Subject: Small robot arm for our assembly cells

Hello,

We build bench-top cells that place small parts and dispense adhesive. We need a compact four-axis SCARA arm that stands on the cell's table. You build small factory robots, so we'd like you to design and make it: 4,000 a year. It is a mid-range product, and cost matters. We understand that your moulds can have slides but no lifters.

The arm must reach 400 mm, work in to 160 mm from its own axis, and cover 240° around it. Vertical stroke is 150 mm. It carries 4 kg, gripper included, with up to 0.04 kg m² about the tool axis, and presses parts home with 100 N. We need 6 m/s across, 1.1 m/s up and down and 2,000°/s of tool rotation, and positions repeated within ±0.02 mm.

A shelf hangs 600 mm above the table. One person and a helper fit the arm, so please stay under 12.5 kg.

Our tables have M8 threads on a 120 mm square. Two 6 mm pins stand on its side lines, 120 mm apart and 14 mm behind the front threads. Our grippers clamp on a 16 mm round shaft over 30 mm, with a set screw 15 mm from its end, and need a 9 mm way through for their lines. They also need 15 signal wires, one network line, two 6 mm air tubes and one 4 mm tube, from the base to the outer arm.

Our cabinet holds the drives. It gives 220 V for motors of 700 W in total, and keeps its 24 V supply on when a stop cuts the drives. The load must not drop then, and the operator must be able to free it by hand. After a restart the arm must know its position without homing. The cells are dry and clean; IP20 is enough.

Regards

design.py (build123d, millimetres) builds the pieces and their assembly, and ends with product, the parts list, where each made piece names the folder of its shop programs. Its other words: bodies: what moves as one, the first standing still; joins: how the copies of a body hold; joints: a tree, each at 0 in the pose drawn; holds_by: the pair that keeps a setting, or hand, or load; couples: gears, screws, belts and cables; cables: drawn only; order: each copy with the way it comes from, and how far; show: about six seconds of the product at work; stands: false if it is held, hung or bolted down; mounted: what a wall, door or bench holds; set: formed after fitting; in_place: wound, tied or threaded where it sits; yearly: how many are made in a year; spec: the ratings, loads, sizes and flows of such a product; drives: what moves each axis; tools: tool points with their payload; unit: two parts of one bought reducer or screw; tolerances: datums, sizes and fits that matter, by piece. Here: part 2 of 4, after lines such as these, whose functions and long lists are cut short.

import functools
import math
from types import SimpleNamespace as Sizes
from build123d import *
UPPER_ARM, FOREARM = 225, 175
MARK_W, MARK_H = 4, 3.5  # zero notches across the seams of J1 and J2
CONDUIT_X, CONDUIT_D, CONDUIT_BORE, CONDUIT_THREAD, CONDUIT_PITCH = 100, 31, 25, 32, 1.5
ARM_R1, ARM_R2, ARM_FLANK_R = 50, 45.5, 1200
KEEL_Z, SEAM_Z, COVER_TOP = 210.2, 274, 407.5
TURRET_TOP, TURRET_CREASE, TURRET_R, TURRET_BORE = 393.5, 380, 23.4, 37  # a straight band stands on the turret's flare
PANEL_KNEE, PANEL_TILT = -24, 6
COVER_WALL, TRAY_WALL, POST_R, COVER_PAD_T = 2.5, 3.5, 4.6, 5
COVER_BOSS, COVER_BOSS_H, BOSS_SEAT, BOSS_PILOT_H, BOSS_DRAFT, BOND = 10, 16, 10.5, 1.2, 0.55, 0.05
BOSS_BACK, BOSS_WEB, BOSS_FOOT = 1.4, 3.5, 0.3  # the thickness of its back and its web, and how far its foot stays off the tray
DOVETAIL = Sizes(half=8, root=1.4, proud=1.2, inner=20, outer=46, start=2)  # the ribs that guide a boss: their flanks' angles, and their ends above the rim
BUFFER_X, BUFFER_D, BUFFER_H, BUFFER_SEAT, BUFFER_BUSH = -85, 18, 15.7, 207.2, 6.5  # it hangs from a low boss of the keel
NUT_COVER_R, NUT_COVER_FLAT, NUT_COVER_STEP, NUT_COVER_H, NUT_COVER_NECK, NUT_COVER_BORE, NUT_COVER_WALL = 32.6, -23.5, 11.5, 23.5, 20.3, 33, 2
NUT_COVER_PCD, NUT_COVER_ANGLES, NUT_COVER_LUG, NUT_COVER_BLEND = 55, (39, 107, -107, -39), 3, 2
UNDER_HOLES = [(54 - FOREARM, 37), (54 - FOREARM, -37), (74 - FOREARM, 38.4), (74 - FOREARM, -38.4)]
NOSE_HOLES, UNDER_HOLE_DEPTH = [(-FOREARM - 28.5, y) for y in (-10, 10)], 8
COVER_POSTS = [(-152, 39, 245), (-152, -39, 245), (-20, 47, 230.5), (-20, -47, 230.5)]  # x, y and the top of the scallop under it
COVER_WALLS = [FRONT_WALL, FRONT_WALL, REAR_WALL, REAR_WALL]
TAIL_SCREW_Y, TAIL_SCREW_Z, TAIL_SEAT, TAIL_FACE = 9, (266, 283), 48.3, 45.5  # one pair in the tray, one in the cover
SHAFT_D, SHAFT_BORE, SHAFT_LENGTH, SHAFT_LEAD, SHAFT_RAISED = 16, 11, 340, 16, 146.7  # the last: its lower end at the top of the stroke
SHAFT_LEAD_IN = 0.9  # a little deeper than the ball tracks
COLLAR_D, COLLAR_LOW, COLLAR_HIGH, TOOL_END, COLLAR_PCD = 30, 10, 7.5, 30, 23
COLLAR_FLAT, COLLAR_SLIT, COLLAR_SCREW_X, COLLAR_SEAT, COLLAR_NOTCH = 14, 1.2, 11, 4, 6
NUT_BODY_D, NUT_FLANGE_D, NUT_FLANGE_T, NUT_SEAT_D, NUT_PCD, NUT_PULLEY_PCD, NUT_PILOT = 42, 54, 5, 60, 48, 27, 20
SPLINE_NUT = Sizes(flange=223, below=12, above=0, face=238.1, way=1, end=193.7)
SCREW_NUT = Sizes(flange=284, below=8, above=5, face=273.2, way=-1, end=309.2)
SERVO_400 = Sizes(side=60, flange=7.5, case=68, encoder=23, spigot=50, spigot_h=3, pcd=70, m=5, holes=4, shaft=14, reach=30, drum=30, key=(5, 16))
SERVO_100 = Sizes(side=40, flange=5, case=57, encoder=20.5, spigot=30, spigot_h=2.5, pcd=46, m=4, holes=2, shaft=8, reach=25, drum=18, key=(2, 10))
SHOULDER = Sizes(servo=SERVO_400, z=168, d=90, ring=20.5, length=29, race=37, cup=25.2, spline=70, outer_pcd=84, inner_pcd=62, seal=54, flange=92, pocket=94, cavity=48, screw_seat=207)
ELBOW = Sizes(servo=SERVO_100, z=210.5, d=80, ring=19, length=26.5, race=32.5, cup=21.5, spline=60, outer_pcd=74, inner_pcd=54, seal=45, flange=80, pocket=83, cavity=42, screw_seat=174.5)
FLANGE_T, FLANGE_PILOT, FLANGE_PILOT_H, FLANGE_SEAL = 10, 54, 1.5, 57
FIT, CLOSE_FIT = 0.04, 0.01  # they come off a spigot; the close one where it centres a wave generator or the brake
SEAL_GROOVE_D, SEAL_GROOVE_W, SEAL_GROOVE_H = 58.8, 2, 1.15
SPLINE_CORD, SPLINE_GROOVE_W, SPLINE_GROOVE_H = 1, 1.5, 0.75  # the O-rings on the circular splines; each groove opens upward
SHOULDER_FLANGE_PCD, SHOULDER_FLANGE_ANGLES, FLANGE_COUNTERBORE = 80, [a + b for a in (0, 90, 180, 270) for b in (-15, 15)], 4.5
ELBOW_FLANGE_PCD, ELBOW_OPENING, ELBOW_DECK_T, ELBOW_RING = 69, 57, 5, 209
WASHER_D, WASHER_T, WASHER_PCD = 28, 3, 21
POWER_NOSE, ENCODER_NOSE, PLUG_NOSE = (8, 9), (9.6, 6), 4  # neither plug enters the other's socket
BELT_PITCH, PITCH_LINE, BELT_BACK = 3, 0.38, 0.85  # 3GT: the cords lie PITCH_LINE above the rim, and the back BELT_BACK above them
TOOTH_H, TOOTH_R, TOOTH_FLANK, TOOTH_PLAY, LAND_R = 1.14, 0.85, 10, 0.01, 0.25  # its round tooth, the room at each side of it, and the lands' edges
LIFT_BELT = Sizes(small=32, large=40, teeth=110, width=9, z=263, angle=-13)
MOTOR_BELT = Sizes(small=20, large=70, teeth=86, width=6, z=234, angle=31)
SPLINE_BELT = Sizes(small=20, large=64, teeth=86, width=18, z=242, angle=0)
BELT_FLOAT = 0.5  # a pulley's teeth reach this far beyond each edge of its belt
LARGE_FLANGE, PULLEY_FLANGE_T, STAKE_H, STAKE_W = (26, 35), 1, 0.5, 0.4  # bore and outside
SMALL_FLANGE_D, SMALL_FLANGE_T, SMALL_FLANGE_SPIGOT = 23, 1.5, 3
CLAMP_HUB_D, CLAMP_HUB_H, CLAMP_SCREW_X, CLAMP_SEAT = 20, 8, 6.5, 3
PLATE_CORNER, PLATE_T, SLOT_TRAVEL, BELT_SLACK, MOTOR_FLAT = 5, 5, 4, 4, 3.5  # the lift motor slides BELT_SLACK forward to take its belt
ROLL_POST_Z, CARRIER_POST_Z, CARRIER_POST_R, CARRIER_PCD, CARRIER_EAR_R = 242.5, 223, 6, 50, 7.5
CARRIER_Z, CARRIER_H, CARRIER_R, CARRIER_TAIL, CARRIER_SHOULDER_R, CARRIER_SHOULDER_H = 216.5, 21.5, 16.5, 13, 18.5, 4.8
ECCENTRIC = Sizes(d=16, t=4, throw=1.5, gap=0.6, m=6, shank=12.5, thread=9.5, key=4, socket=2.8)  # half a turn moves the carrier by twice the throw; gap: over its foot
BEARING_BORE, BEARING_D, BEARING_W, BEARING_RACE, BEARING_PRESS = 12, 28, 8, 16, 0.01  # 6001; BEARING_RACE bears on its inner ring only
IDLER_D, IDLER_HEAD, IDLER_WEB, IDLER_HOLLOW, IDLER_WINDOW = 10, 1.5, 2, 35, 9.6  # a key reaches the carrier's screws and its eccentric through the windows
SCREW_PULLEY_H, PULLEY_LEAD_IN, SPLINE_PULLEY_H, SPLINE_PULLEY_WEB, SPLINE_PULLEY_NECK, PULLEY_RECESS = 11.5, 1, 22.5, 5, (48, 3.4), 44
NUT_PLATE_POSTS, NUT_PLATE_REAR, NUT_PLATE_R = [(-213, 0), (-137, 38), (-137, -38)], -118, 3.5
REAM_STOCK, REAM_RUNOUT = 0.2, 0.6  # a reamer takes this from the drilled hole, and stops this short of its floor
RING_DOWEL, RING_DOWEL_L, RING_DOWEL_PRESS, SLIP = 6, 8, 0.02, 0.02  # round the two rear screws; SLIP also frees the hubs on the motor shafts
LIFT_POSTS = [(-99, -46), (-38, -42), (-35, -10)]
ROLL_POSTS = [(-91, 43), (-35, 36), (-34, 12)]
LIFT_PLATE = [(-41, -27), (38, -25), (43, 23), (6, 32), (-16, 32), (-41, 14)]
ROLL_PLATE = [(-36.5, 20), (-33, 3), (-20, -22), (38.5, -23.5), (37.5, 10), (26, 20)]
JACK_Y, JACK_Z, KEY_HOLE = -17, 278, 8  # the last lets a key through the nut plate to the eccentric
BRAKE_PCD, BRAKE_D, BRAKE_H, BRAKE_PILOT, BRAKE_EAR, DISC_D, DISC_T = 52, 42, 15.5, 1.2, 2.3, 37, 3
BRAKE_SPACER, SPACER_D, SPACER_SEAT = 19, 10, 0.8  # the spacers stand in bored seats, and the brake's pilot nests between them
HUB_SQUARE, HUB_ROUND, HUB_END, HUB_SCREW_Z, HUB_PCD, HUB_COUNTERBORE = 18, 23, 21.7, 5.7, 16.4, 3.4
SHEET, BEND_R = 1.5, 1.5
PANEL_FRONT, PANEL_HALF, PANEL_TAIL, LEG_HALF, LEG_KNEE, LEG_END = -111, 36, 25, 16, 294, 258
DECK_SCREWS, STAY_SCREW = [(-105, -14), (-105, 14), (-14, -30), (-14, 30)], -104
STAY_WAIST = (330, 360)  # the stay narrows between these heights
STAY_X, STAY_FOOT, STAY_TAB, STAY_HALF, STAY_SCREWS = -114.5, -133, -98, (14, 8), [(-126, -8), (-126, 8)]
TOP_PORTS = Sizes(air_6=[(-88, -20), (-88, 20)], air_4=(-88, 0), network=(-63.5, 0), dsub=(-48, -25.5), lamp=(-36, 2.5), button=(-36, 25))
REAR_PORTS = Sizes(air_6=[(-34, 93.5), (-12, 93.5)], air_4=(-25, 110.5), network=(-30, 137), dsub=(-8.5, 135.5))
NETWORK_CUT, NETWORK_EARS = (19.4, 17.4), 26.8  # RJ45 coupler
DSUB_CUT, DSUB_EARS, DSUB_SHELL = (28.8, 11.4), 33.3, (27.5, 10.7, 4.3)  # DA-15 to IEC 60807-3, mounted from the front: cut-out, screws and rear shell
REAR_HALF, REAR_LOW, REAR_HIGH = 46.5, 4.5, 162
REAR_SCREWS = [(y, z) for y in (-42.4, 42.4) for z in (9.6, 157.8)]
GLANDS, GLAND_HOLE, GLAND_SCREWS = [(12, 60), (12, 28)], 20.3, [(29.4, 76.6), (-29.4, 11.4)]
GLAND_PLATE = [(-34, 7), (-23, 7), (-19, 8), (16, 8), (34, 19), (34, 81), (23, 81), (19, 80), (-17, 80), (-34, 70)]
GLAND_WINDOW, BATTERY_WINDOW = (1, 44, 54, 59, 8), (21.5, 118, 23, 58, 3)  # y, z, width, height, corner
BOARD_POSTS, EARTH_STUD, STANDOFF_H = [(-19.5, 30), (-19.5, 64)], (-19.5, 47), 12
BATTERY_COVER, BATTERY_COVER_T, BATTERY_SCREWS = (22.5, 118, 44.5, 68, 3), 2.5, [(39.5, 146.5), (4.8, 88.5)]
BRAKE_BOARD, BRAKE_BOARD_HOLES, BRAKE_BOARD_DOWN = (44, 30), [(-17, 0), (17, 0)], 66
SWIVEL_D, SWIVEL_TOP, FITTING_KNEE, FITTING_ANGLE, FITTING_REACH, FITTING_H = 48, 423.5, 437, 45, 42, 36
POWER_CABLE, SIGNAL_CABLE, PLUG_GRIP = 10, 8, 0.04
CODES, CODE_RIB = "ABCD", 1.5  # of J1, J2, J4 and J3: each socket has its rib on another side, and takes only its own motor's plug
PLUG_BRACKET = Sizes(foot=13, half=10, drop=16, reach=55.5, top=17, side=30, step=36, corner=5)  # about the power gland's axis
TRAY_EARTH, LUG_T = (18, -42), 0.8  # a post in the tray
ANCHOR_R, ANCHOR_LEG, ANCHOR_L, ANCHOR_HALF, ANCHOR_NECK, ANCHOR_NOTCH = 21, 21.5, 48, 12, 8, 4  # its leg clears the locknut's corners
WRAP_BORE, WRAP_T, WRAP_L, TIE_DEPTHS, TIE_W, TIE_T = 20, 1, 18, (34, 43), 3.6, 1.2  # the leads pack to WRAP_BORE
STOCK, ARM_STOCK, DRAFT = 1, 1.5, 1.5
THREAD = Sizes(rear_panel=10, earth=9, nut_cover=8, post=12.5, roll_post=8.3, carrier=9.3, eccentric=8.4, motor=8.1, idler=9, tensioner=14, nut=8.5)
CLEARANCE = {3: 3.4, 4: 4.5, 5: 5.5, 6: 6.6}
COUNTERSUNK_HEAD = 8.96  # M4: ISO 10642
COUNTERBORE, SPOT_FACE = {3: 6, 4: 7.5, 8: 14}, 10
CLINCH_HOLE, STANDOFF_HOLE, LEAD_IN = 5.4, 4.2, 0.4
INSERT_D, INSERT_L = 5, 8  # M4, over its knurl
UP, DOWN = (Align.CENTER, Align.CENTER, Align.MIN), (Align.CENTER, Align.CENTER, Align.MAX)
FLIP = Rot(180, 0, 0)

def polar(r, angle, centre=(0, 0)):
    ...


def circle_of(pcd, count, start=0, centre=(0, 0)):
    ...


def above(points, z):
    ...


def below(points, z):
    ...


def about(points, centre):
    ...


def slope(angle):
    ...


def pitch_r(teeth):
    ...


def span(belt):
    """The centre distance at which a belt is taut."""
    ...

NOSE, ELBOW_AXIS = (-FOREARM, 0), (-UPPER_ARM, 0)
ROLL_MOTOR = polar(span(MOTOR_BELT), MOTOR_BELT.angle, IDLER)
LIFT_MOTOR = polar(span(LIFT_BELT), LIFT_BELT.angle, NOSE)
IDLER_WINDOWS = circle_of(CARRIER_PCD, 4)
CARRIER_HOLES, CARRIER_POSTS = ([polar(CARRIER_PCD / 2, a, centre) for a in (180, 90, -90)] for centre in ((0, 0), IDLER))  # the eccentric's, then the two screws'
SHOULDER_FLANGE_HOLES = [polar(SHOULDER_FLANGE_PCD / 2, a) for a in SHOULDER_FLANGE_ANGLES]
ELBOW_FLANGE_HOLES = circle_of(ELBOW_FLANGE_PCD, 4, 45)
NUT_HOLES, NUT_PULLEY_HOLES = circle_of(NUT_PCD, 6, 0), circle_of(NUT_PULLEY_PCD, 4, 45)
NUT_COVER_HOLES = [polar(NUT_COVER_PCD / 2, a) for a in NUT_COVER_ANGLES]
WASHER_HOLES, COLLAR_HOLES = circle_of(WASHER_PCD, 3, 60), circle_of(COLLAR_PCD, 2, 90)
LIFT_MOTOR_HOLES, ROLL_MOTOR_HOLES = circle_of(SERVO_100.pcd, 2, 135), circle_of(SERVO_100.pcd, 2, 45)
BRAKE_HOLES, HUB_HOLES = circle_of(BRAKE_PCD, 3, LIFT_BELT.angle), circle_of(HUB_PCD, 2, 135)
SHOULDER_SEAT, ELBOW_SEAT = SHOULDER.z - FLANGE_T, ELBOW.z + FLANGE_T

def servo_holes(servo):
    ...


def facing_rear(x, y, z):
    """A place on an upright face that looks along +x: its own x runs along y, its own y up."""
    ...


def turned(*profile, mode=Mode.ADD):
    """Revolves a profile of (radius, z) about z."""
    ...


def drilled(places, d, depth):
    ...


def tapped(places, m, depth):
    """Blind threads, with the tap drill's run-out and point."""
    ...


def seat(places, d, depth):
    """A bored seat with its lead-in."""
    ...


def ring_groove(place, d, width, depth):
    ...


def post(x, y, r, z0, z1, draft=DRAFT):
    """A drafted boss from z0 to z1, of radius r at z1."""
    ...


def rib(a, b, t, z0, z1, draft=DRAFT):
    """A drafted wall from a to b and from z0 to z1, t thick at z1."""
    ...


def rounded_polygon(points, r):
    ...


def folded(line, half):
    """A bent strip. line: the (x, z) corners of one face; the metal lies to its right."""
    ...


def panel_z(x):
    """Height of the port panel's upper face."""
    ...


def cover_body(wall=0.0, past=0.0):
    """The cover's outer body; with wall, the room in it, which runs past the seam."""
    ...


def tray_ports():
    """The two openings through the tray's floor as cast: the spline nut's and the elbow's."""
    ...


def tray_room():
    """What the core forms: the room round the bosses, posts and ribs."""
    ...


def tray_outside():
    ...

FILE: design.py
def make_forearm_tray():
    with BuildPart() as tray:
        add(tray_outside())
        add(tray_room(), mode=Mode.SUBTRACT)
        add(list(tray_ports()), mode=Mode.SUBTRACT)
        split(bisect_by=Plane.XY.offset(SEAM_Z), keep=Keep.BOTTOM)
        drilled([Pos(0, 0, ELBOW_RING)], 2 * ARM_R2 + 2, 2 * STOCK)
        seat([Pos(0, 0, ELBOW_RING) * FLIP], ELBOW.flange, ELBOW_SEAT - ELBOW_RING)
        drilled(above(ELBOW_FLANGE_HOLES, ELBOW_SEAT + ELBOW_DECK_T + 2), SPOT_FACE, 2)
        drilled(above(ELBOW_FLANGE_HOLES, ELBOW_SEAT + ELBOW_DECK_T), CLEARANCE[5], ELBOW_DECK_T)
        drilled([Pos(*NOSE, SPLINE_NUT.flange + 2)], NUT_SEAT_D, 2)
        seat([Pos(*NOSE, SPLINE_NUT.flange)], NUT_BODY_D, SPLINE_NUT.flange - ELBOW_RING)
        drilled([Pos(*NOSE) * p for p in above(NUT_HOLES, SPLINE_NUT.flange)], 3, 14)
        tapped([Pos(*NOSE) * p for p in below(NUT_COVER_HOLES, KEEL_Z)], 3, THREAD.nut_cover)
        tapped(above([*NUT_PLATE_POSTS, *LIFT_POSTS, TRAY_EARTH], SEAM_Z), 4, THREAD.post)
        drilled(above(NUT_PLATE_POSTS[1:], SEAM_Z), RING_DOWEL - REAM_STOCK, RING_DOWEL_L / 2 + REAM_RUNOUT)
        drilled(above(NUT_PLATE_POSTS[1:], SEAM_Z), RING_DOWEL - RING_DOWEL_PRESS, RING_DOWEL_L / 2)
        drilled(above(ROLL_POSTS, ROLL_POST_Z + 2), SPOT_FACE, 2)
        tapped(above(ROLL_POSTS, ROLL_POST_Z), 4, THREAD.roll_post)
        drilled(above(CARRIER_POSTS, CARRIER_POST_Z + 2), COUNTERBORE[8], 2)
        tapped(above(CARRIER_POSTS[:1], CARRIER_POST_Z), ECCENTRIC.m, THREAD.eccentric)
        tapped(above(CARRIER_POSTS[1:], CARRIER_POST_Z), 4, THREAD.carrier)
        tapped(below(UNDER_HOLES + NOSE_HOLES, KEEL_Z - 0.01), 4, UNDER_HOLE_DEPTH)
        drilled([Pos(BUFFER_X, 0, BUFFER_SEAT) * FLIP], 6, 11)
        drilled(above(COVER_POSTS, SEAM_Z), CLEARANCE[4], COVER_PAD_T + 1)
        drilled(above(COVER_POSTS, SEAM_Z), BOSS_SEAT, BOSS_PILOT_H)
        with BuildSketch(Plane.XY.offset(LEG_END - 1)):  # a flat for the cable bracket
            with Locations((TAIL_FACE - SPOT_FACE / 2, 0)):
                SlotCenterToCenter(2 * LEG_HALF, SPOT_FACE, rotation=90)
        extrude(amount=SEAM_Z - LEG_END + 1, mode=Mode.SUBTRACT)
        for y in (-TAIL_SCREW_Y, TAIL_SCREW_Y):
            drilled([facing_rear(TAIL_SEAT + 2, y, TAIL_SCREW_Z[0])], SPOT_FACE, 2)
            drilled([facing_rear(TAIL_SEAT, y, TAIL_SCREW_Z[0])], CLEARANCE[4], 5)
        with Locations((0, -ARM_R2, ELBOW_RING)):
            Box(MARK_W, 14, MARK_H, align=UP, mode=Mode.SUBTRACT)
    return tray.part


def on_panel(x, y, rise=0.0):
    """A place on the port panel's upper face, square to it."""
    return Pos(x, y, panel_z(x)) * Rot(0, -PANEL_TILT * (x < PANEL_KNEE), 0) * Pos(0, 0, rise)


BOSSES = [Pos(x, y, SEAM_Z) * Rot(0, 0, wall.turn if y > 0 else 180 - wall.turn) for (x, y, _), wall in zip(COVER_POSTS, COVER_WALLS)]  # each one's y looks at the wall
BOSS_INSERT = Pos(0, 0, -BOSS_PILOT_H) * FLIP


def flank(wall, y, z, outer=False):
    """Where the inner or the outer flank of a dovetail rib lies, across its boss."""
    angle, grow = DOVETAIL.outer if outer else DOVETAIL.inner, (z - DOVETAIL.start) * slope(BOSS_DRAFT)
    root = DOVETAIL.half + outer * DOVETAIL.root + (1 if outer else -1) * grow / math.cos(math.radians(angle))
    return root - (wall.reach - DOVETAIL.start * slope(wall.lean) - y) * slope(angle)


def cover_ribs(wall):
    """Two low ribs form a dovetail on the wall. They are splayed, so that their roots stay thin while they fade into it."""
    fade, ribs = DOVETAIL.start + 1.2 * DOVETAIL.proud / (slope(wall.lean) - slope(BOSS_DRAFT)), []
    for side in (-1, 1):
        rings = []
        for z in (DOVETAIL.start, fade):
            crest, buried = wall.reach - DOVETAIL.start * slope(wall.lean) - DOVETAIL.proud - (z - DOVETAIL.start) * slope(BOSS_DRAFT), wall.reach + 1
            rings.append(Wire.make_polygon([(side * flank(wall, y, z, outer), y, z) for y, outer in ((crest, False), (crest, True), (buried, True), (buried, False))]))
        ribs.append(Solid.make_loft(rings, ruled=True))
    return ribs


def make_cover_boss(wall):
    """Its back slides up the dovetail until its ears meet the ribs' ends, and is bonded to the wall. The screw draws its insert on to the tray, so the bond bears no preload."""
    # Under the leaning wall it would lock the cover's core, so it is moulded apart
    back = lambda z: wall.reach - BOND - z * slope(wall.lean)
    front = lambda z: back(COVER_BOSS_H) - BOSS_BACK - (COVER_BOSS_H - z) * slope(BOSS_DRAFT)
    with BuildPart() as boss:
        for z in (BOSS_FOOT, COVER_BOSS_H):
            with BuildSketch(Plane.XY.offset(z)):
                side = [(flank(wall, y, z) - BOND, y) for y in (front(z), back(z))]
                Polygon(*side, *[(-x, y) for x, y in side[::-1]], align=None)
        loft(ruled=True)
        for z in (BOSS_FOOT, DOVETAIL.start):
            with BuildSketch(Plane.XY.offset(z)):
                ear = DOVETAIL.half + DOVETAIL.root - z * slope(2)
                Polygon((ear, front(z)), (ear, back(z)), (-ear, back(z)), (-ear, front(z)), align=None)
        loft(ruled=True)
        add(rib((0, 0), (0, front(COVER_BOSS_H) + BOSS_BACK / 2), BOSS_WEB, BOSS_FOOT, COVER_BOSS_H, BOSS_DRAFT))
        add([post(0, 0, COVER_BOSS / 2, BOSS_FOOT, z, BOSS_DRAFT) for z in (COVER_BOSS_H, -BOSS_PILOT_H)])
        drilled([BOSS_INSERT], INSERT_D, INSERT_L)  # the insert stands on the core's pin, and the melt fills its knurl
        add(post(0, 0, CLEARANCE[4] / 2, COVER_BOSS_H, INSERT_L - BOSS_PILOT_H, BOSS_DRAFT), mode=Mode.SUBTRACT)
    return boss.part


@functools.cache
def cover_room():
    """The room in the cover, round the ribs for its four bosses and the pad for the cable bracket."""
    room = cover_body(COVER_WALL, 1)
    for place, wall in zip(BOSSES, COVER_WALLS):
        room -= [place * blade for blade in cover_ribs(wall)]
    pad = [(TAIL_FACE + 0.08, SEAM_Z), (TAIL_FACE + 4, SEAM_Z), (TAIL_FACE + 4, SEAM_Z + 30), (TAIL_FACE - 0.18, SEAM_Z + 30)]
    return room - Solid.extrude(Face(Wire.make_polygon([(x, -LEG_HALF, z) for x, z in pad])), (0, 2 * LEG_HALF, 0))


@functools.cache
def cover_openings():
    """What the cavity's steel opens from above: the turret, the panel's window and four screw holes."""
    with BuildSketch() as window:
        with Locations((-62, 0)):
            RectangleRounded(76, 67, 12)
        with Locations((-35, 0)):
            RectangleRounded(26, 67, 3)
        with Locations((-15, 0)):
            SlotCenterToCenter(30, SWIVEL_D + 1)
        with Locations((STAY_SCREW + 4, 0)):
            SlotCenterToCenter(8, 10)
    shafts = [post(*NOSE, TURRET_BORE / 2, TURRET_TOP + 1, TURRET_TOP - COVER_WALL - 1), Solid.extrude(window.face().moved(Pos(0, 0, 392)), (0, 0, 17))]
    return shafts + [post(on_panel(x, y, 1).position.X, y, 2.4, panel_z(x) + 4, panel_z(x) - 1) for x, y in DECK_SCREWS]


def cover_side_holes():
    """What the slide opens in the tail."""
    places = [facing_rear(TAIL_SEAT, y, TAIL_SCREW_Z[1]) for y in (-TAIL_SCREW_Y, TAIL_SCREW_Y)]
    return [place * (post(0, 0, 4.5, 2, 0, 5) + post(0, 0, CLEARANCE[4] / 2, 1, TAIL_FACE - TAIL_SEAT - 0.1)) for place in places]


def make_cover():
    with BuildPart() as cover:
        add(cover_body())
        add(cover_room(), mode=Mode.SUBTRACT)
        add(cover_openings() + cover_side_holes(), mode=Mode.SUBTRACT)
    return cover.part


@functools.cache
def nut_cover_body(wall=0.0):
    """The nut cover, hanging from z = 0; with wall, the room in it."""
    top, neck = float(wall > 0), NUT_COVER_NECK - wall
    with BuildPart() as body:
        turned((0, top), (NUT_COVER_R - wall, top), (NUT_COVER_R - wall - 0.5, wall - NUT_COVER_STEP + 1.5), (NUT_COVER_R - wall - 2, wall - NUT_COVER_STEP), (neck, wall - NUT_COVER_STEP), (neck - 0.4, wall - NUT_COVER_H), (0, wall - NUT_COVER_H))
        if not wall:
            fillet(body.edges().filter_by(GeomType.CIRCLE).sort_by(SortBy.RADIUS)[1], NUT_COVER_BLEND)
        split(bisect_by=Plane((NUT_COVER_FLAT + wall, 0, 0), z_dir=(1, 0, slope(2))), keep=Keep.TOP)
        for (x, y), angle in zip(NUT_COVER_HOLES, NUT_COVER_ANGLES):
            z = 2 if wall else -NUT_COVER_LUG
            add(post(x, y, 3.8 + 0.8 * wall, -NUT_COVER_STEP - 1, z, 2), mode=Mode.SUBTRACT)
            add(rib((x, y), polar(NUT_COVER_R + 3, angle), 7.5 + 1.6 * wall, -NUT_COVER_STEP - 1, z, 2), mode=Mode.SUBTRACT)
    return body.part


def nut_cover_openings():
    return [post(0, 0, NUT_COVER_BORE / 2, -NUT_COVER_H - 1, NUT_COVER_WALL - NUT_COVER_H + 0.5), *(post(x, y, CLEARANCE[3] / 2, -NUT_COVER_LUG - 0.5, 0) for x, y in NUT_COVER_HOLES)]


def make_nut_cover():
    with BuildPart() as cover:
        add(nut_cover_body())
        add([nut_cover_body(NUT_COVER_WALL), *nut_cover_openings()], mode=Mode.SUBTRACT)
    return cover.part


# ---------------------------------------------------------------- Shoulder and elbow drives
def flange_blank(joint):
    """A motor flange. The reducer bears on z = 0 and the motor on its underside; one bore runs through, true to the pilot."""
    r, pilot, bore, c = joint.flange / 2 - FIT / 2, FLANGE_PILOT / 2 - CLOSE_FIT / 2, joint.servo.spigot / 2, LEAD_IN
    turned((bore + c, -FLANGE_T), (r - c, -FLANGE_T), (r, c - FLANGE_T), (r, -c), (r - c, 0), (pilot, 0), (pilot, FLANGE_PILOT_H - c), (pilot - c, FLANGE_PILOT_H), (bore, FLANGE_PILOT_H), (bore, c - FLANGE_T))
    ring_groove(Pos(), SEAL_GROOVE_D, SEAL_GROOVE_W, SEAL_GROOVE_H)
    drilled(above(circle_of(joint.outer_pcd, 12), 0), 3, FLANGE_T)


def make_shoulder_flange():
    with BuildPart() as flange:
        flange_blank(SHOULDER)
        drilled(above(servo_holes(SERVO_400), 0), SERVO_400.m, FLANGE_T)
        drilled(above(SHOULDER_FLANGE_HOLES, 0), COUNTERBORE[4], FLANGE_COUNTERBORE)
        drilled(above(SHOULDER_FLANGE_HOLES, 0), CLEARANCE[4], FLANGE_T)
    return flange.part


def make_elbow_flange():
    with BuildPart() as flange:
        flange_blank(ELBOW)
        tapped(below(servo_holes(SERVO_100), -FLANGE_T), SERVO_100.m, THREAD.motor)
        drilled(above(ELBOW_FLANGE_HOLES, 0), 5, FLANGE_T)
    return flange.part


def make_wave_washer():
    with BuildPart() as washer:
        Cylinder(WASHER_D / 2, WASHER_T, align=UP)
        drilled([Pos(0, 0, WASHER_T)], 5, WASHER_T)  # the M4 retaining screw passes this M5 thread, which jacks the wave generator off
        drilled(above(WASHER_HOLES, WASHER_T), CLEARANCE[3], WASHER_T)
    return washer.part


def shaft_end(joint):
    """Where the motor's shaft ends, above the flange."""
    return joint.servo.reach - FLANGE_T


def make_flexspline(joint):
    r, top = joint.d / 2 - FIT / 2, joint.length - 0.5
    with BuildPart() as hat:
        turned((FLANGE_PILOT / 2, 0), (r, 0), (r, 3), (joint.cup, 3), (joint.cup, top), (joint.cup - 0.6, top), (joint.cup - 0.6, 2.4), (FLANGE_PILOT / 2, 2.4))
        drilled(above(circle_of(joint.outer_pcd, 12), 3), CLEARANCE[3], 3)
    return hat.part


def race(joint, side, size=3):
    """One vee of the crossed roller bearing."""
    middle = (3 + joint.ring) / 2
    return [(joint.race + 0.3 * side, middle - size + 0.3), (joint.race + size * side, middle), (joint.race + 0.3 * side, middle + size - 0.3)]


def make_outer_ring(joint):
    with BuildPart() as ring:
        turned((joint.race + 0.3, joint.ring), (joint.d / 2 - FIT / 2, joint.ring), (joint.d / 2 - FIT / 2, 3), (joint.race + 0.3, 3), *race(joint, 1, 2.6))
        drilled(above(circle_of(joint.outer_pcd, 12), joint.ring), CLEARANCE[3], joint.ring)
    return ring.part


def make_rollers(joint):
    with BuildPart() as rollers:
        turned(*race(joint, 1, 2.6), *race(joint, -1, 2.56)[::-1])
    return rollers.part


def make_circular_spline(joint):
    r, teeth, top = joint.spline / 2 - FIT / 2, joint.cup + 0.1, joint.length
    with BuildPart() as ring:
        turned((teeth, top - 8), (teeth, top), (r - LEAD_IN, top), (r, top - LEAD_IN), (r, joint.ring), (joint.race - 0.3, joint.ring), *race(joint, -1, 2.6)[::-1],
               (joint.race - 0.3, 3.6), (teeth + 1.5, 3.6), (teeth + 1.5, top - 8))
        if joint is SHOULDER:
            ring_groove(Pos(0, 0, top), joint.seal + SPLINE_CORD, SPLINE_GROOVE_W, SPLINE_GROOVE_H)
        drilled(above(circle_of(joint.inner_pcd, 16), top), 3, 8)
    return ring.part


def make_wave_generator(joint):
    end, cam, top, (key, length) = shaft_end(joint), joint.cup - 0.65, joint.length - 0.5, joint.servo.key
    bore = (joint.servo.shaft + CLOSE_FIT) / 2
    with BuildPart() as generator:
        turned((bore, end - length - 2), (14, end - length - 2), (14, end - 3), (17.5, end - 3), (17.5, top - 7), (cam, top - 7), (cam, top), (WASHER_D / 2 + 0.5, top), (WASHER_D / 2 + 0.5, end), (bore, end))
        with Locations((joint.servo.shaft / 2, 0, end)):
            Box(key, key, length + 2, align=DOWN, mode=Mode.SUBTRACT)
        drilled(above(WASHER_HOLES, end), 3, 9)
    return generator.part


def key_place(shaft, key, middle):
    """A parallel key lies in a shaft's +x side, 0.6 of its height deep."""
    return Plane((shaft / 2 - 0.6 * key, 0, middle), x_dir=(0, 0, 1), z_dir=(1, 0, 0))


def make_key(width, length):
    with BuildPart() as key:  # DIN 6885 A
        with BuildSketch():
            SlotOverall(length, width)
        extrude(amount=width)
    return key.part


def servo_plan(servo, relief):
    with BuildSketch() as plan:
        Rectangle(servo.side, servo.side)
        chamfer(plan.vertices(), servo.side / 14)
        if relief:
            with Locations(*circle_of(servo.pcd + 6, 4, 45)):
                Circle(CLEARANCE[servo.m] + 2.5, mode=Mode.SUBTRACT)
    return plan.sketch


def servo_sockets(servo):
    """The power and the encoder socket, on the servo's +x side."""
    return [Plane((servo.side / 2 + 1.5, y, 12 - servo.case), x_dir=(0, 1, 0), z_dir=(1, 0, 0)).location for y in (-6, 6)]


def plug_nose(size, grip=0.0, code=None):
    x, y = ((side + grip) / 2 for side in size)
    with BuildSketch() as nose:  # one cut corner sets the way round, and a groove in one of the four sides its code
        Polygon((-x, -y), (x, -y), (x, y - 2), (x - 2, y), (-x, y), align=None)
        if code:
            with Locations(Rot(0, 0, 90 * CODES.index(code)) * Pos(size[0] / 2, 0)):
                Rectangle(2 * CODE_RIB, CODE_RIB, mode=Mode.SUBTRACT)
    return nose.sketch


def make_stator(servo):
    """A servo's case. Its flange bears on z = 0 and its shaft points up."""
    with BuildPart() as case:
        extrude(servo_plan(servo, False), -servo.flange)
        extrude(servo_plan(servo, True), -servo.case)
        Cylinder(servo.spigot / 2 - CLOSE_FIT / 2, servo.spigot_h, align=UP)
        with Locations((servo.side / 2, 0, 12 - servo.case)):
            Box(3, 23, 14)
        for place, size in zip(servo_sockets(servo), (POWER_NOSE, ENCODER_NOSE)):
            extrude(place * plug_nose(size), -PLUG_NOSE, mode=Mode.SUBTRACT)
        drilled(above(circle_of(servo.pcd, 4, 45), 0), CLEARANCE[servo.m], servo.flange)
        drilled([Pos(0, 0, servo.spigot_h)], servo.shaft + 1.04, servo.case + servo.spigot_h)
        drilled([Pos(0, 0, -12)], servo.drum + 1, servo.case - 22)
    return case.part


def make_encoder(servo):
    with BuildPart() as cap:
        extrude(Pos(0, 0, -servo.case) * servo_plan(servo, True), -servo.encoder)
        chamfer(cap.faces().sort_by(Axis.Z)[0].edges(), 1)
        drilled([Pos(0, 0, -servo.case)], 26, 11)
    return cap.part


def make_rotor(servo, keyed):
    """Shaft, magnets and code disc. A keyed shaft has an M4 thread in its end; the others have a flat."""
    r, back, (key, length) = servo.shaft / 2, -servo.case, servo.key
    with BuildPart() as rotor:
        turned((0, servo.reach), (r - LEAD_IN, servo.reach), (r, servo.reach - LEAD_IN), (r, servo.spigot_h), (r + 0.5, servo.spigot_h), (r + 0.5, -12.05), (servo.drum / 2, -12.05), (servo.drum / 2, back + 10.05),
               (r + 0.5, back + 10.05), (r + 0.5, back - 5), (12, back - 5), (12, back - 6), (0, back - 6))
        if keyed:
            drilled([Pos(0, 0, servo.reach)], 4, 11)
            add(key_place(servo.shaft, key, servo.reach - 1.5 - length / 2) * make_key(key, length), mode=Mode.SUBTRACT)
        else:
            with Locations((MOTOR_FLAT + 1, 0, servo.reach)):
                Box(2, 8, 20, align=DOWN, mode=Mode.SUBTRACT)
    return rotor.part


def make_servo_plug(nose):
    with BuildPart() as plug:
        with Locations((0, -2, 0)):
            Box(11, 18, 9, align=UP)
        chamfer(plug.faces().sort_by(Axis.Z)[-1].edges(), 1)
        extrude(plug_nose(nose, PLUG_GRIP), -PLUG_NOSE)
    return plug.part


# ---------------------------------------------------------------- Belt drives
def tip_r(teeth):
    return pitch_r(teeth) - PITCH_LINE


def track(belt):
    """The length of a small pulley's teeth."""
    return belt.width + 2 * BELT_FLOAT


def tooth(play=0.0):
    """A 3GT tooth that points along -x from the belt's land at x = 0."""
    r, centre = TOOTH_R + play, (TOOTH_R - TOOTH_H, 0)
    x, y = polar(r, 90 + TOOTH_FLANK, centre)
    root = y + (PITCH_LINE - x) * slope(TOOTH_FLANK)
    with BuildSketch() as form:
        with BuildLine():
            ThreePointArc((x, y), (centre[0] - r, 0), (x, -y))
            Polyline((x, -y), (PITCH_LINE, -root), (PITCH_LINE, root), (x, y))
        make_face()
    return form.sketch


@functools.cache
def toothed(teeth):
    """A 3GT pulley's section, with a groove on +x."""
    with BuildSketch() as notched:
        Circle(tip_r(teeth))
        with Locations((tip_r(teeth), 0)):
            add(tooth(TOOTH_PLAY), mode=Mode.SUBTRACT)
        fillet(notched.vertices().group_by(Axis.Y)[0] + notched.vertices().group_by(Axis.Y)[-1], LAND_R)
    *groove, rim = notched.edges().sort_by(SortBy.LENGTH)
    mouth = 180 - math.degrees(rim.length / rim.radius) / 2
    pitch = [*groove, CenterArc((0, 0), tip_r(teeth), mouth, 360 / teeth - 2 * mouth)]
    with BuildSketch() as section:
        make_face([Rot(0, 0, 360 * k / teeth) * edge for k in range(teeth) for edge in pitch])
    return section.sketch


def make_belt(belt):
    """A closed timing belt round a large pulley at the origin and a small one on +x."""
    big, small, centres = pitch_r(belt.large), pitch_r(belt.small), span(belt)
    wrap = math.degrees(math.acos((big - small) / centres))
    with BuildLine() as pitch_line:
        a, b = polar(big, wrap), polar(small, wrap, (centres, 0))
        RadiusArc((-big, 0), a, big)
        Line(a, b)
        ThreePointArc(b, (centres + small, 0), (b[0], -b[1]))
        Line((b[0], -b[1]), (a[0], -a[1]))
        RadiusArc((a[0], -a[1]), (-big, 0), big)
    path = pitch_line.wire()
    with BuildPart() as band:
        with BuildSketch():
            add(Face(path.offset_2d(BELT_BACK)))
            add(Face(path.offset_2d(-PITCH_LINE)), mode=Mode.SUBTRACT)
            start = path.param_at_point((-big, 0, 0))
            spots = [(start + k / belt.teeth) % 1 for k in range(belt.teeth)]
            turn = -90 if (path % 0.1).cross(Vector(centres / 2, 0) - path @ 0.1).Z > 0 else 90
            with Locations(*[Location(path @ u, turn + math.degrees(math.atan2((path % u).Y, (path % u).X))) * Pos(-PITCH_LINE, 0) for u in spots]):
                add(tooth())
        extrude(amount=belt.width)
    return band.part


PULLEY_STEP = PULLEY_FLANGE_T + STAKE_H  # a step for a flange, before its rim is staked over it
HUB_Z = SEAM_Z - HUB_END
HUB_H = LIFT_BELT.z - BELT_FLOAT - PULLEY_STEP - HUB_Z


def make_lift_motor_pulley(staked=True):
    """Its teeth start at z = 0. Two screws hold it on the brake hub, whose set screws lie clear of the belt."""
    width, r = track(LIFT_BELT), LARGE_FLANGE[0] / 2
    lip = [(0, 0), (1, 0), (1, 0.7), (0, 1), (-1, 0.15), (-2, 1)] if staked else [(0, 1)]
    with BuildPart() as pulley:
        extrude(toothed(LIFT_BELT.small), width)
        for z, way in ((0, -1), (width, 1)):
            face = z + way * PULLEY_FLANGE_T
            turned((0, z), (r, z), *[(r + u * STAKE_W, face + way * v * STAKE_H) for u, v in lip], (0, face + way * STAKE_H))
        seat([Pos(0, 0, width + PULLEY_STEP)], SERVO_100.shaft + SLIP, width + 2 * PULLEY_STEP)
        drilled(above(HUB_HOLES, width + PULLEY_STEP), CLEARANCE[3], width + 2 * PULLEY_STEP)
        drilled(above(HUB_HOLES, width + PULLEY_STEP), COUNTERBORE[3], HUB_COUNTERBORE)
    return pulley.part


def make_large_pulley_flange():
    return make_spacer(*LARGE_FLANGE[::-1], PULLEY_FLANGE_T)


CLAMP_SCREW = Pos(CLAMP_SCREW_X, -CLAMP_SEAT, -PULLEY_FLANGE_T - 1 - CLAMP_HUB_H / 2) * Rot(90, 0, 0)


def make_roll_motor_pulley():
    """A flanged pulley whose teeth start at z = 0. A cut across the hub and a slit along +x let its screw close it on the shaft."""
    width, t, end = track(MOTOR_BELT), PULLEY_FLANGE_T, -PULLEY_FLANGE_T - 1 - CLAMP_HUB_H
    with BuildPart() as pulley:
        extrude(toothed(MOTOR_BELT.small), width)
        with Locations((0, 0, -t), (0, 0, width)):
            Cylinder(SMALL_FLANGE_D / 2, t, align=UP)
        with Locations((0, 0, end)):
            Cylinder(CLAMP_HUB_D / 2, CLAMP_HUB_H + 1, align=UP)
        seat([Pos(0, 0, width + t)], SERVO_100.shaft, width + t - end)
        with Locations((CLAMP_HUB_D / 2, 0, -t)):
            Box(CLAMP_HUB_D, CLAMP_HUB_D, 1, align=DOWN, mode=Mode.SUBTRACT)
            Box(CLAMP_HUB_D, 1, CLAMP_HUB_H + 1, align=DOWN, mode=Mode.SUBTRACT)
        drilled([CLAMP_SCREW * FLIP], COUNTERBORE[3], CLAMP_HUB_D)
        drilled([CLAMP_SCREW], CLEARANCE[3], CLAMP_SEAT)
        drilled([CLAMP_SCREW], 3, CLAMP_HUB_D)
    return pulley.part


def make_screw_nut_pulley():
    """Its lower end is coned, to enter the belt."""
    r, c = tip_r(LIFT_BELT.large), PULLEY_LEAD_IN
    with BuildPart() as pulley:
        extrude(toothed(LIFT_BELT.large), SCREW_PULLEY_H)
        turned((r - 1.5 * c, 0), (r + 1.5 * c, 0), (r + 1.5 * c, 2 * c), mode=Mode.SUBTRACT)
        seat([Pos(0, 0, SCREW_PULLEY_H)], NUT_PILOT, SCREW_PULLEY_H)
        drilled(above(NUT_PULLEY_HOLES, SCREW_PULLEY_H), CLEARANCE[3], SCREW_PULLEY_H)
    return pulley.part


def make_spline_nut_pulley():
    """Its neck clears the idler's wheel."""
    neck, neck_h = SPLINE_PULLEY_NECK
    with BuildPart() as pulley:
        Cylinder(neck / 2, neck_h, align=UP)
        extrude(Pos(0, 0, neck_h) * toothed(SPLINE_BELT.large), SPLINE_PULLEY_H - neck_h)
        drilled([Pos(0, 0, SPLINE_PULLEY_H)], PULLEY_RECESS, SPLINE_PULLEY_H - SPLINE_PULLEY_WEB)
        seat([FLIP], NUT_PILOT, SPLINE_PULLEY_WEB)
        drilled(above(NUT_PULLEY_HOLES, SPLINE_PULLEY_WEB), CLEARANCE[3], SPLINE_PULLEY_WEB)
    return pulley.part


# The idler's heights, from the upper bearing's top: the wheel's lower and upper face, the pinion's foot and end, and the shaft's end
IDLER_Z = CARRIER_Z + CARRIER_H
WHEEL_LOW, PINION_LOW = (belt.z - BELT_FLOAT - IDLER_Z for belt in (MOTOR_BELT, SPLINE_BELT))
WHEEL_HIGH, PINION_HIGH = WHEEL_LOW + track(MOTOR_BELT), PINION_LOW + track(SPLINE_BELT)
IDLER_END, IDLER_JOURNAL_END = PINION_HIGH - SMALL_FLANGE_SPIGOT - 0.5, -0.5


def wheel_plan():
    return Rot(0, 0, MOTOR_BELT.angle) * toothed(MOTOR_BELT.large)

def make_idler_pulley():
    """Wheel and pinion in one, so that no key carries the torque. The wheel hangs round the upper bearing."""
    web = WHEEL_HIGH - IDLER_WEB
    with BuildPart() as pulley:
        extrude(Pos(0, 0, WHEEL_LOW) * wheel_plan(), track(MOTOR_BELT))
        drilled([Pos(0, 0, web)], IDLER_HOLLOW, web - WHEEL_LOW)
        add(post(0, 0, BEARING_RACE / 2, web, 0, 10))
        with Locations((0, 0, WHEEL_HIGH)):
            Cylinder(SMALL_FLANGE_D / 2, PINION_LOW - WHEEL_HIGH, align=UP)
        extrude(Pos(0, 0, PINION_LOW) * toothed(SPLINE_BELT.small), track(SPLINE_BELT))
        drilled([Pos(0, 0, PINION_HIGH)], IDLER_D, PINION_HIGH)
        drilled(above(IDLER_WINDOWS, WHEEL_HIGH), IDLER_WINDOW, track(MOTOR_BELT))
    return pulley.part


def make_idler_shaft():
    """One screw in its end clamps flange, pulley, inner rings and spacer on its head."""
    journal, seat_r, c = (BEARING_BORE - CLOSE_FIT) / 2, (IDLER_D - CLOSE_FIT) / 2, LEAD_IN
    with BuildPart() as shaft:
        turned((0, -CARRIER_H - IDLER_HEAD), (BEARING_RACE / 2, -CARRIER_H - IDLER_HEAD), (BEARING_RACE / 2, -CARRIER_H), (journal, -CARRIER_H), (journal, IDLER_JOURNAL_END - 2 * c),
               (seat_r, IDLER_JOURNAL_END), (seat_r, IDLER_END - c), (seat_r - c, IDLER_END), (0, IDLER_END))
        tapped([Pos(0, 0, IDLER_END)], 4, THREAD.idler)
    return shaft.part


def make_small_pulley_flange():
    """The pinion's upper flange, on z = 0. Its screw lies flush, under the lift belt."""
    spigot, t, c = (IDLER_D - FIT) / 2, SMALL_FLANGE_T, LEAD_IN
    head, hole = COUNTERSUNK_HEAD / 2, CLEARANCE[4] / 2
    with BuildPart() as flange:
        turned((hole, -SMALL_FLANGE_SPIGOT), (spigot - c, -SMALL_FLANGE_SPIGOT), (spigot, c - SMALL_FLANGE_SPIGOT), (spigot, 0), (SMALL_FLANGE_D / 2, 0), (SMALL_FLANGE_D / 2, t), (head, t), (hole, t - head + hole))
    return flange.part


def make_spacer(outside, bore, length):
    with BuildPart() as spacer:
        Cylinder(outside / 2, length, align=UP)
        drilled([Pos(0, 0, length)], bore, length)
    return spacer.part


BEARING_GAP, BEARING_SPACER, BRAKE_SPACER_SIZE = CARRIER_H - 2 * BEARING_W, (BEARING_RACE, BEARING_BORE + 0.2), (SPACER_D - SLIP, CLEARANCE[4])
CARRIER_SEAT, CARRIER_FLAT = CARRIER_POST_Z - IDLER_Z, (ECCENTRIC.d - CARRIER_PCD) / 2


def make_bearing_spacer():
    return make_spacer(*BEARING_SPACER, BEARING_GAP)


def make_brake_spacer():
    return make_spacer(*BRAKE_SPACER_SIZE, BRAKE_SPACER)


def carrier_plan():
    front, left, right = CARRIER_HOLES
    with BuildSketch() as plan:
        Polygon(front, right, (CARRIER_TAIL, 0), left, align=None)
        offset(amount=CARRIER_EAR_R)
    return plan.sketch


def slots(points, forward=SLOT_TRAVEL / 2, m=4):
    """Tensioning slots that let a plate go so far forward, and half the usual travel back."""
    with Locations(*[(x + (forward - SLOT_TRAVEL / 2) / 2, y) for x, y in points]):
        SlotCenterToCenter(forward + SLOT_TRAVEL / 2, CLEARANCE[m], mode=Mode.SUBTRACT)


def make_idler_carrier():
    """Its top is z = 0. The spline belt's pull presses its front foot down; the other two are screwed, in the gap between the nut plate and the motors' plates."""
    with BuildPart() as carrier:
        with BuildSketch(Plane.XY.offset(CARRIER_SEAT)):
            add(carrier_plan())
            slots(CARRIER_HOLES[:1], m=ECCENTRIC.m)
            slots(CARRIER_HOLES[1:])
        extrude(amount=PLATE_T)
        with BuildSketch(Plane.XY.offset(CARRIER_SEAT + PLATE_T)):  # the eccentric bears on this shoulder's flat
            Circle(CARRIER_SHOULDER_R)
            split(bisect_by=Plane.YZ.offset(CARRIER_FLAT), keep=Keep.TOP)
        extrude(amount=CARRIER_SHOULDER_H)
        Cylinder(CARRIER_R, CARRIER_H, align=DOWN)
        seat([Pos(), Pos(0, 0, -CARRIER_H) * FLIP], BEARING_D - BEARING_PRESS, BEARING_W)
        drilled([Pos()], BEARING_D - 3, CARRIER_H)
    return carrier.part


def make_tension_eccentric():
    """Its disc stands on z = 0, half way through its throw. Turned clockwise it pushes the carrier back against the belt's 290 N with 1.3 N m, and the friction of disc and thread keeps it there."""
    e = ECCENTRIC
    with BuildPart() as eccentric:
        turned(*shank(e.m, e.shank), (0, 0))
        with Locations((0, e.throw)):
            Cylinder(e.d / 2, e.t, align=UP)
        drilled([Pos(0, 0, e.t)], e.key, e.socket + 0.2)
        hex_socket(e.key, e.t, e.socket)
    return eccentric.part


def plate_plan(corners, posts, bore, forward=SLOT_TRAVEL / 2):
    with BuildSketch() as plan:
        add(rounded_polygon(corners, PLATE_CORNER))
        Circle(bore / 2, mode=Mode.SUBTRACT)
        slots(posts, forward)
    return plan.sketch


def make_lift_motor_plate():
    with BuildPart() as plate:
        extrude(plate_plan(LIFT_PLATE, about(LIFT_POSTS, LIFT_MOTOR), SERVO_100.spigot, BELT_SLACK), PLATE_T)
        drilled(above(LIFT_MOTOR_HOLES + BRAKE_HOLES, PLATE_T), 4, PLATE_T)
        drilled(below(BRAKE_HOLES, 0), SPACER_D, SPACER_SEAT)
    return plate.part


def roll_plate_plan():
    return plate_plan(ROLL_PLATE, about(ROLL_POSTS, ROLL_MOTOR), SERVO_100.spigot + 0.2)


def make_roll_motor_plate():
    with BuildPart() as plate:
        extrude(roll_plate_plan(), PLATE_T)
        drilled(above(ROLL_MOTOR_HOLES, PLATE_T), 4, PLATE_T)
    return plate.part


NUT_PLATE_T = SCREW_NUT.flange - SEAM_Z


def nut_plate_outline():
    (front, _), (x, y), _ = about(NUT_PLATE_POSTS, NOSE)
    side = [(front - 4, 4), (-17, 26), (0, 30), (x - 7, 30), (x - 7, y + 5.5), (x + 7, y + 5.5), (NUT_PLATE_REAR + FOREARM, 27)]
    return side + [(x, -y) for x, y in side[::-1]]


def make_nut_plate():
    with BuildPart() as plate:
        extrude(rounded_polygon(nut_plate_outline(), NUT_PLATE_R), NUT_PLATE_T)
        seat([Pos(0, 0, NUT_PLATE_T)], NUT_BODY_D, NUT_PLATE_T)
        drilled(above(NUT_HOLES, NUT_PLATE_T), 3, NUT_PLATE_T)
        drilled(above(about(NUT_PLATE_POSTS, NOSE), NUT_PLATE_T), CLEARANCE[4], NUT_PLATE_T)
        dowels = below(about(NUT_PLATE_POSTS[1:], NOSE), 0)
        drilled(dowels, RING_DOWEL - REAM_STOCK, RING_DOWEL_L / 2 + 0.5 + REAM_RUNOUT)
        seat(dowels, RING_DOWEL + SLIP, RING_DOWEL_L / 2 + 0.5)
        drilled(above(about(STAY_SCREWS, NOSE), NUT_PLATE_T), 4, NUT_PLATE_T)
        drilled(above(about(CARRIER_POSTS[:1], NOSE), NUT_PLATE_T), KEY_HOLE, NUT_PLATE_T)
        tapped([facing_rear(NUT_PLATE_REAR + FOREARM, JACK_Y, JACK_Z - SEAM_Z)], 4, THREAD.tensioner)
    return plate.part


def hub_plan(play):
    with BuildSketch() as plan:
        Circle(HUB_ROUND / 2 + play)
        Rectangle(HUB_SQUARE + 2 * play, HUB_SQUARE + 2 * play, mode=Mode.INTERSECT)
    return plan.sketch


def make_brake_hub():
    """Bored through, so that it slides on the shaft to its gauged height. Its set screws stand above the brake, where a key reaches them."""
    with BuildPart() as hub:
        extrude(hub_plan(0), HUB_H)
        seat([Pos(0, 0, HUB_H)], SERVO_100.shaft + SLIP, HUB_H)
        drilled([Rot(0, 0, a) * facing_rear(HUB_SQUARE / 2, 0, HUB_SCREW_Z) for a in (0, 90)], 4, HUB_SQUARE / 2)
        drilled(above(HUB_HOLES, HUB_H), 3, HUB_H)
    return hub.part


def make_brake():
    """Magnet, armature and counter plate; the face that bears on the spacers is z = 0."""
    r, bore = (BRAKE_D - CLOSE_FIT) / 2, HUB_ROUND / 2 + 1
    with BuildPart() as brake:
        with BuildSketch():
            for x, y in BRAKE_HOLES:
                with Locations((0.9 * x, 0.9 * y)):
                    SlotCenterToCenter(0.1 * BRAKE_PCD, 9, rotation=math.degrees(math.atan2(y, x)))
        extrude(amount=-BRAKE_EAR)
        turned((bore, BRAKE_PILOT - BRAKE_H), (r, BRAKE_PILOT - BRAKE_H), (r, BRAKE_PILOT - LEAD_IN), (r - LEAD_IN, BRAKE_PILOT), (bore, BRAKE_PILOT))
        drilled([Pos()], DISC_D + 1, DISC_T + 0.1)
        drilled(above(BRAKE_HOLES, 0), CLEARANCE[4], BRAKE_EAR)
    return brake.part


def make_brake_disc():
    with BuildPart() as disc:
        Cylinder(DISC_D / 2, DISC_T, align=DOWN)
        extrude(hub_plan(FIT), -DISC_T, mode=Mode.SUBTRACT)
    return disc.part


# ---------------------------------------------------------------- Screw spline
def shaft_plan(play=0.0):
    with BuildSketch() as plan:  # three ball tracks carry the torque
        Circle(SHAFT_D / 2 - 0.01 + play)
        with PolarLocations(SHAFT_D / 2 + 0.4, 3):
            Circle(1.2 - play, mode=Mode.SUBTRACT)
    return plan.sketch


def make_shaft():
    with BuildPart() as shaft:
        extrude(shaft_plan(), SHAFT_LENGTH)
        r, c = SHAFT_D / 2, SHAFT_LEAD_IN
        turned((SHAFT_BORE / 2, 0), (r - c, 0), (r + c, 2 * c), (r + c, SHAFT_LENGTH - 2 * c), (r - c, SHAFT_LENGTH), (SHAFT_BORE / 2, SHAFT_LENGTH), mode=Mode.INTERSECT)
        with Locations((-SHAFT_D / 2, 0, 15)):  # a tool's set screw bears here: flat 1 deep, seat 3 x 90 degrees
            Box(2, 10, 10, mode=Mode.SUBTRACT)
        with Locations(Pos(1 - SHAFT_D / 2, 0, 15) * Rot(0, 90, 0)):
            Cone(1.5, 0.2, 1.3, align=UP, mode=Mode.SUBTRACT)
    return shaft.part


def nut_race(nut, play):
    """The support bearing's two rows, about the flange's underside."""
    low, high = 2 - nut.below, NUT_FLANGE_T + nut.above - 2
    return [(15.5 + play, low - 2), (15.5 + play, low), (17.5 + play, low + 2), (15.5 + play, low + 4), (15.5 + play, high - 4), (17.5 + play, high - 2), (15.5 + play, high), (15.5 + play, high + 2)]


def make_nut_housing(nut):
    r, top = NUT_BODY_D / 2 - FIT / 2, NUT_FLANGE_T + nut.above
    with BuildPart() as housing:
        neck = [(r, NUT_FLANGE_T), (r, top)] if nut.above else []
        turned(*nut_race(nut, 0.03)[::-1], (r - LEAD_IN, -nut.below), (r, LEAD_IN - nut.below), (r, 0), (NUT_FLANGE_D / 2, 0), (NUT_FLANGE_D / 2, NUT_FLANGE_T), *neck)
        drilled(above(NUT_HOLES, NUT_FLANGE_T), CLEARANCE[3], NUT_FLANGE_T)
    return housing.part


def make_nut(nut):
    """The turning part of a nut: a spigot and four M3 take its pulley."""
    face, end, way, pilot = nut.face - nut.flange, nut.end - nut.flange, nut.way, NUT_PILOT / 2 - FIT / 2
    rows = nut_race(nut, 0)[::way]
    collar = rows[-1][1] + 0.5 * way
    with BuildPart() as body:
        turned((0, end), (14, end), (14, rows[0][1]), *rows, (15.5, collar), (17.5, collar), (17.5, face), (pilot, face), (pilot, face + 2 * way), (0, face + 2 * way))
        drilled((above if way > 0 else below)(NUT_PULLEY_HOLES, face), 3, THREAD.nut)
        if nut is SPLINE_NUT:
            extrude(shaft_plan(0.03), 50, both=True, mode=Mode.SUBTRACT)
            with Locations((0, 0, face + 2)):  # the mouth's cone leads the shaft in, and its tracks on to the balls
                Cone(SHAFT_D / 2 - SHAFT_LEAD_IN, SHAFT_D / 2 + SHAFT_LEAD_IN, 3 * SHAFT_LEAD_IN, align=DOWN, mode=Mode.SUBTRACT)
        else:
            drilled([Pos(0, 0, 50)], SHAFT_D + 0.04, 100)
    return body.part


def collar(height):
    """A slit stop collar: the flat looks along -x and the slit along +x."""
    with BuildPart() as ring:
        Cylinder(COLLAR_D / 2, height, align=UP)
        seat([Pos(0, 0, height)], SHAFT_D, height)
        split(bisect_by=Plane.YZ.offset(-COLLAR_FLAT), keep=Keep.TOP)
        with Locations((COLLAR_D / 2, 0, 0)):
            Box(COLLAR_D, COLLAR_SLIT, height, align=UP, mode=Mode.SUBTRACT)
        side = lambda y: Pos(COLLAR_SCREW_X, y, height / 2) * Rot(90, 0, 0)
        with BuildSketch(side(-COLLAR_SEAT)) as notch:
            SlotCenterPoint((3, 0), (0, 0), COLLAR_NOTCH)
        extrude(notch.sketch, COLLAR_D / 2, mode=Mode.SUBTRACT)
        drilled([side(-COLLAR_SEAT)], CLEARANCE[3], COLLAR_SEAT)
        drilled([side(0)], 3, COLLAR_D / 2)
        if height == COLLAR_LOW:
            drilled(above(COLLAR_HOLES, height), 3, height)
            drilled([Rot(0, 0, 180) * facing_rear(COLLAR_FLAT, 0, height / 2)], 3, COLLAR_FLAT)
    return ring.part


def make_lower_collar():
    return collar(COLLAR_LOW)


def make_upper_collar():
    return collar(COLLAR_HIGH)


def make_elbow_buffer():
    with BuildPart() as buffer:
        Cylinder(BUFFER_D / 2, BUFFER_H, align=DOWN)
        drilled([Pos()], CLEARANCE[6], BUFFER_H)
        drilled([Pos(0, 0, -BUFFER_BUSH)], 10.5, BUFFER_H)
    return buffer.part


# ---------------------------------------------------------------- Panels
PANEL_TOP = COVER_TOP - COVER_WALL
BRACKET_LINE = [(PANEL_FRONT, panel_z(PANEL_FRONT)), (PANEL_KNEE, PANEL_TOP), (PANEL_TAIL, PANEL_TOP), (TAIL_FACE, LEG_KNEE), (TAIL_FACE, LEG_END)]
BRACKET_PLAN = [(PANEL_FRONT, 19), (-103, 28), (-90, PANEL_HALF), (-9, PANEL_HALF), (17, LEG_HALF + 4), (17, LEG_HALF)]  # one side, from the front to the leg
LEG_LEAN = math.degrees(math.atan2(TAIL_FACE - PANEL_TAIL, PANEL_TOP - LEG_KNEE))
STAY_LINE = [(STAY_FOOT, SCREW_NUT.flange + SHEET), (STAY_X, SCREW_NUT.flange + SHEET), *[(x, panel_z(x) - SHEET / math.cos(math.radians(PANEL_TILT))) for x in (STAY_X, STAY_TAB)]]


def on_leg(down, y, rise=0.0):
    """A place on the outer face of the bracket's sloping leg, looking inward."""
    return Pos(PANEL_TAIL, y, PANEL_TOP) * Rot(0, -LEG_LEAN, 0) * Pos(0, 0, -down) * Rot(0, -90, 0) * Pos(0, 0, rise)


def port_openings(ports, turn):
    """Round holes (x, y, d) and windows (x, y, along x, along y, corner) of a set of user ports; turn lays the sockets along y."""
    holes = [(*p, 14.2) for p in ports.air_6] + [(*ports.air_4, 12.2)] + [(*p, CLEARANCE[3]) for p in circle_of(NETWORK_EARS, 2, turn, ports.network)]
    cuts = ((ports.network, NETWORK_CUT, 0.8), (ports.dsub, DSUB_CUT, 0.8), (ports.dsub, (DSUB_EARS + CLEARANCE[3], CLEARANCE[3]), 1.5))  # the D-sub's screw holes run into its window
    return holes, [(*centre, *(cut[::-1] if turn else cut), corner) for centre, cut, corner in cuts]


def port_panel_openings():
    holes, windows = port_openings(TOP_PORTS, 0)
    return holes + [(*TOP_PORTS.lamp, 12.2), (*TOP_PORTS.button, 12.2), (STAY_SCREW, 0, CLEARANCE[4]), (0, 0, CONDUIT_THREAD + 0.3), *[(*p, CLINCH_HOLE) for p in DECK_SCREWS]], windows


def make_cable_bracket():
    holes, windows = port_panel_openings()
    with BuildPart() as bracket:
        folded(BRACKET_LINE, PANEL_HALF)
        with BuildSketch():
            side = [(PANEL_FRONT - 1, BRACKET_PLAN[0][1] - 1.1), *BRACKET_PLAN[1:], (60, LEG_HALF)]
            Polygon(*side, *[(x, -y) for x, y in side[::-1]], align=None)
        extrude(amount=COVER_TOP, mode=Mode.INTERSECT)
        for x, y, d in holes:
            drilled([on_panel(x, y, 1)], d, SHEET + 2)
        for x, y, *size in windows:
            with BuildSketch(on_panel(x, y, 1)):
                RectangleRounded(*size)
            extrude(amount=-SHEET - 2, mode=Mode.SUBTRACT)
        drilled([facing_rear(TAIL_FACE, y, z) for y in (-TAIL_SCREW_Y, TAIL_SCREW_Y) for z in TAIL_SCREW_Z], CLINCH_HOLE, SHEET)
        drilled([on_leg(BRAKE_BOARD_DOWN + d, y, SHEET) for d, y in BRAKE_BOARD_HOLES], STANDOFF_HOLE, SHEET)
    return bracket.part


def make_panel_stay():
    with BuildPart() as stay:
        folded(STAY_LINE, STAY_HALF[0])
        with BuildSketch(Plane.YZ):
            side = [(STAY_HALF[0], SEAM_Z), (STAY_HALF[0], STAY_WAIST[0]), (STAY_HALF[1], STAY_WAIST[1]), (STAY_HALF[1], COVER_TOP)]
            Polygon(*side, *[(-y, z) for y, z in side[::-1]], align=None)
        extrude(amount=-FOREARM, mode=Mode.INTERSECT)
        drilled(above(STAY_SCREWS, SCREW_NUT.flange + SHEET), CLEARANCE[4], SHEET)
        drilled([on_panel(STAY_SCREW, 0, -SHEET + 0.1)], CLINCH_HOLE, SHEET + 0.2)
    return stay.part


def cut_out(holes, windows=()):
    for x, y, d in holes:
        with Locations((x, y)):
            Circle(d / 2, mode=Mode.SUBTRACT)
    for x, y, *size in windows:
        with Locations((x, y)):
            RectangleRounded(*size, mode=Mode.SUBTRACT)


def rear_panel_openings():
    holes, windows = port_openings(REAR_PORTS, 90)
    holes += [(*p, CLEARANCE[4]) for p in REAR_SCREWS] + [(*p, CLINCH_HOLE) for p in GLAND_SCREWS + BATTERY_SCREWS]
    return holes, windows + [GLAND_WINDOW, BATTERY_WINDOW]


def make_rear_panel():
    with BuildPart() as panel:
        with BuildSketch():
            with Locations((0, (REAR_LOW + REAR_HIGH) / 2)):
                RectangleRounded(2 * REAR_HALF, REAR_HIGH - REAR_LOW, 3)
            cut_out(*rear_panel_openings())
        extrude(amount=SHEET)
    return panel.part


def gland_plate_holes():
    return [(*p, GLAND_HOLE) for p in GLANDS] + [(*p, CLEARANCE[4]) for p in GLAND_SCREWS] + [(*p, STANDOFF_HOLE) for p in BOARD_POSTS] + [(*EARTH_STUD, 4)]


def make_gland_plate():
    with BuildPart() as plate:
        with BuildSketch():
            add(rounded_polygon(GLAND_PLATE, 3))
            cut_out(gland_plate_holes())
        extrude(amount=SHEET)
    return plate.part


ANCHOR_LINE = [(-ANCHOR_R - 1, 0), (ANCHOR_LEG + SHEET, 0), (ANCHOR_LEG + SHEET, -ANCHOR_L)]
WRAP_X = ANCHOR_LEG - WRAP_T - WRAP_BORE / 2


def anchor_plan(length):
    with BuildSketch() as plan:
        Circle(ANCHOR_R)
        Rectangle(length, 2 * ANCHOR_HALF, align=(Align.MIN, Align.CENTER))
        Circle((CONDUIT_THREAD + 0.3) / 2, mode=Mode.SUBTRACT)
    return plan.sketch


def make_harness_anchor():
    """A locknut clamps its ring at each end of the conduit. The harness is tied in the notches of its leg."""
    with BuildPart() as anchor:
        folded(ANCHOR_LINE, ANCHOR_R + 1)
        extrude(anchor_plan(ANCHOR_L), -ANCHOR_L, mode=Mode.INTERSECT)
        with Locations(*[(ANCHOR_LEG, side * ANCHOR_HALF, -depth) for side in (-1, 1) for depth in TIE_DEPTHS]):
            Box(4 * SHEET, 2 * (ANCHOR_HALF - ANCHOR_NECK), ANCHOR_NOTCH, mode=Mode.SUBTRACT)
    return anchor.part


PLUG_LINE = [(0, PLUG_BRACKET.foot), (0, -PLUG_BRACKET.drop), (-PLUG_BRACKET.reach, -PLUG_BRACKET.drop), (-PLUG_BRACKET.reach, PLUG_BRACKET.top)]
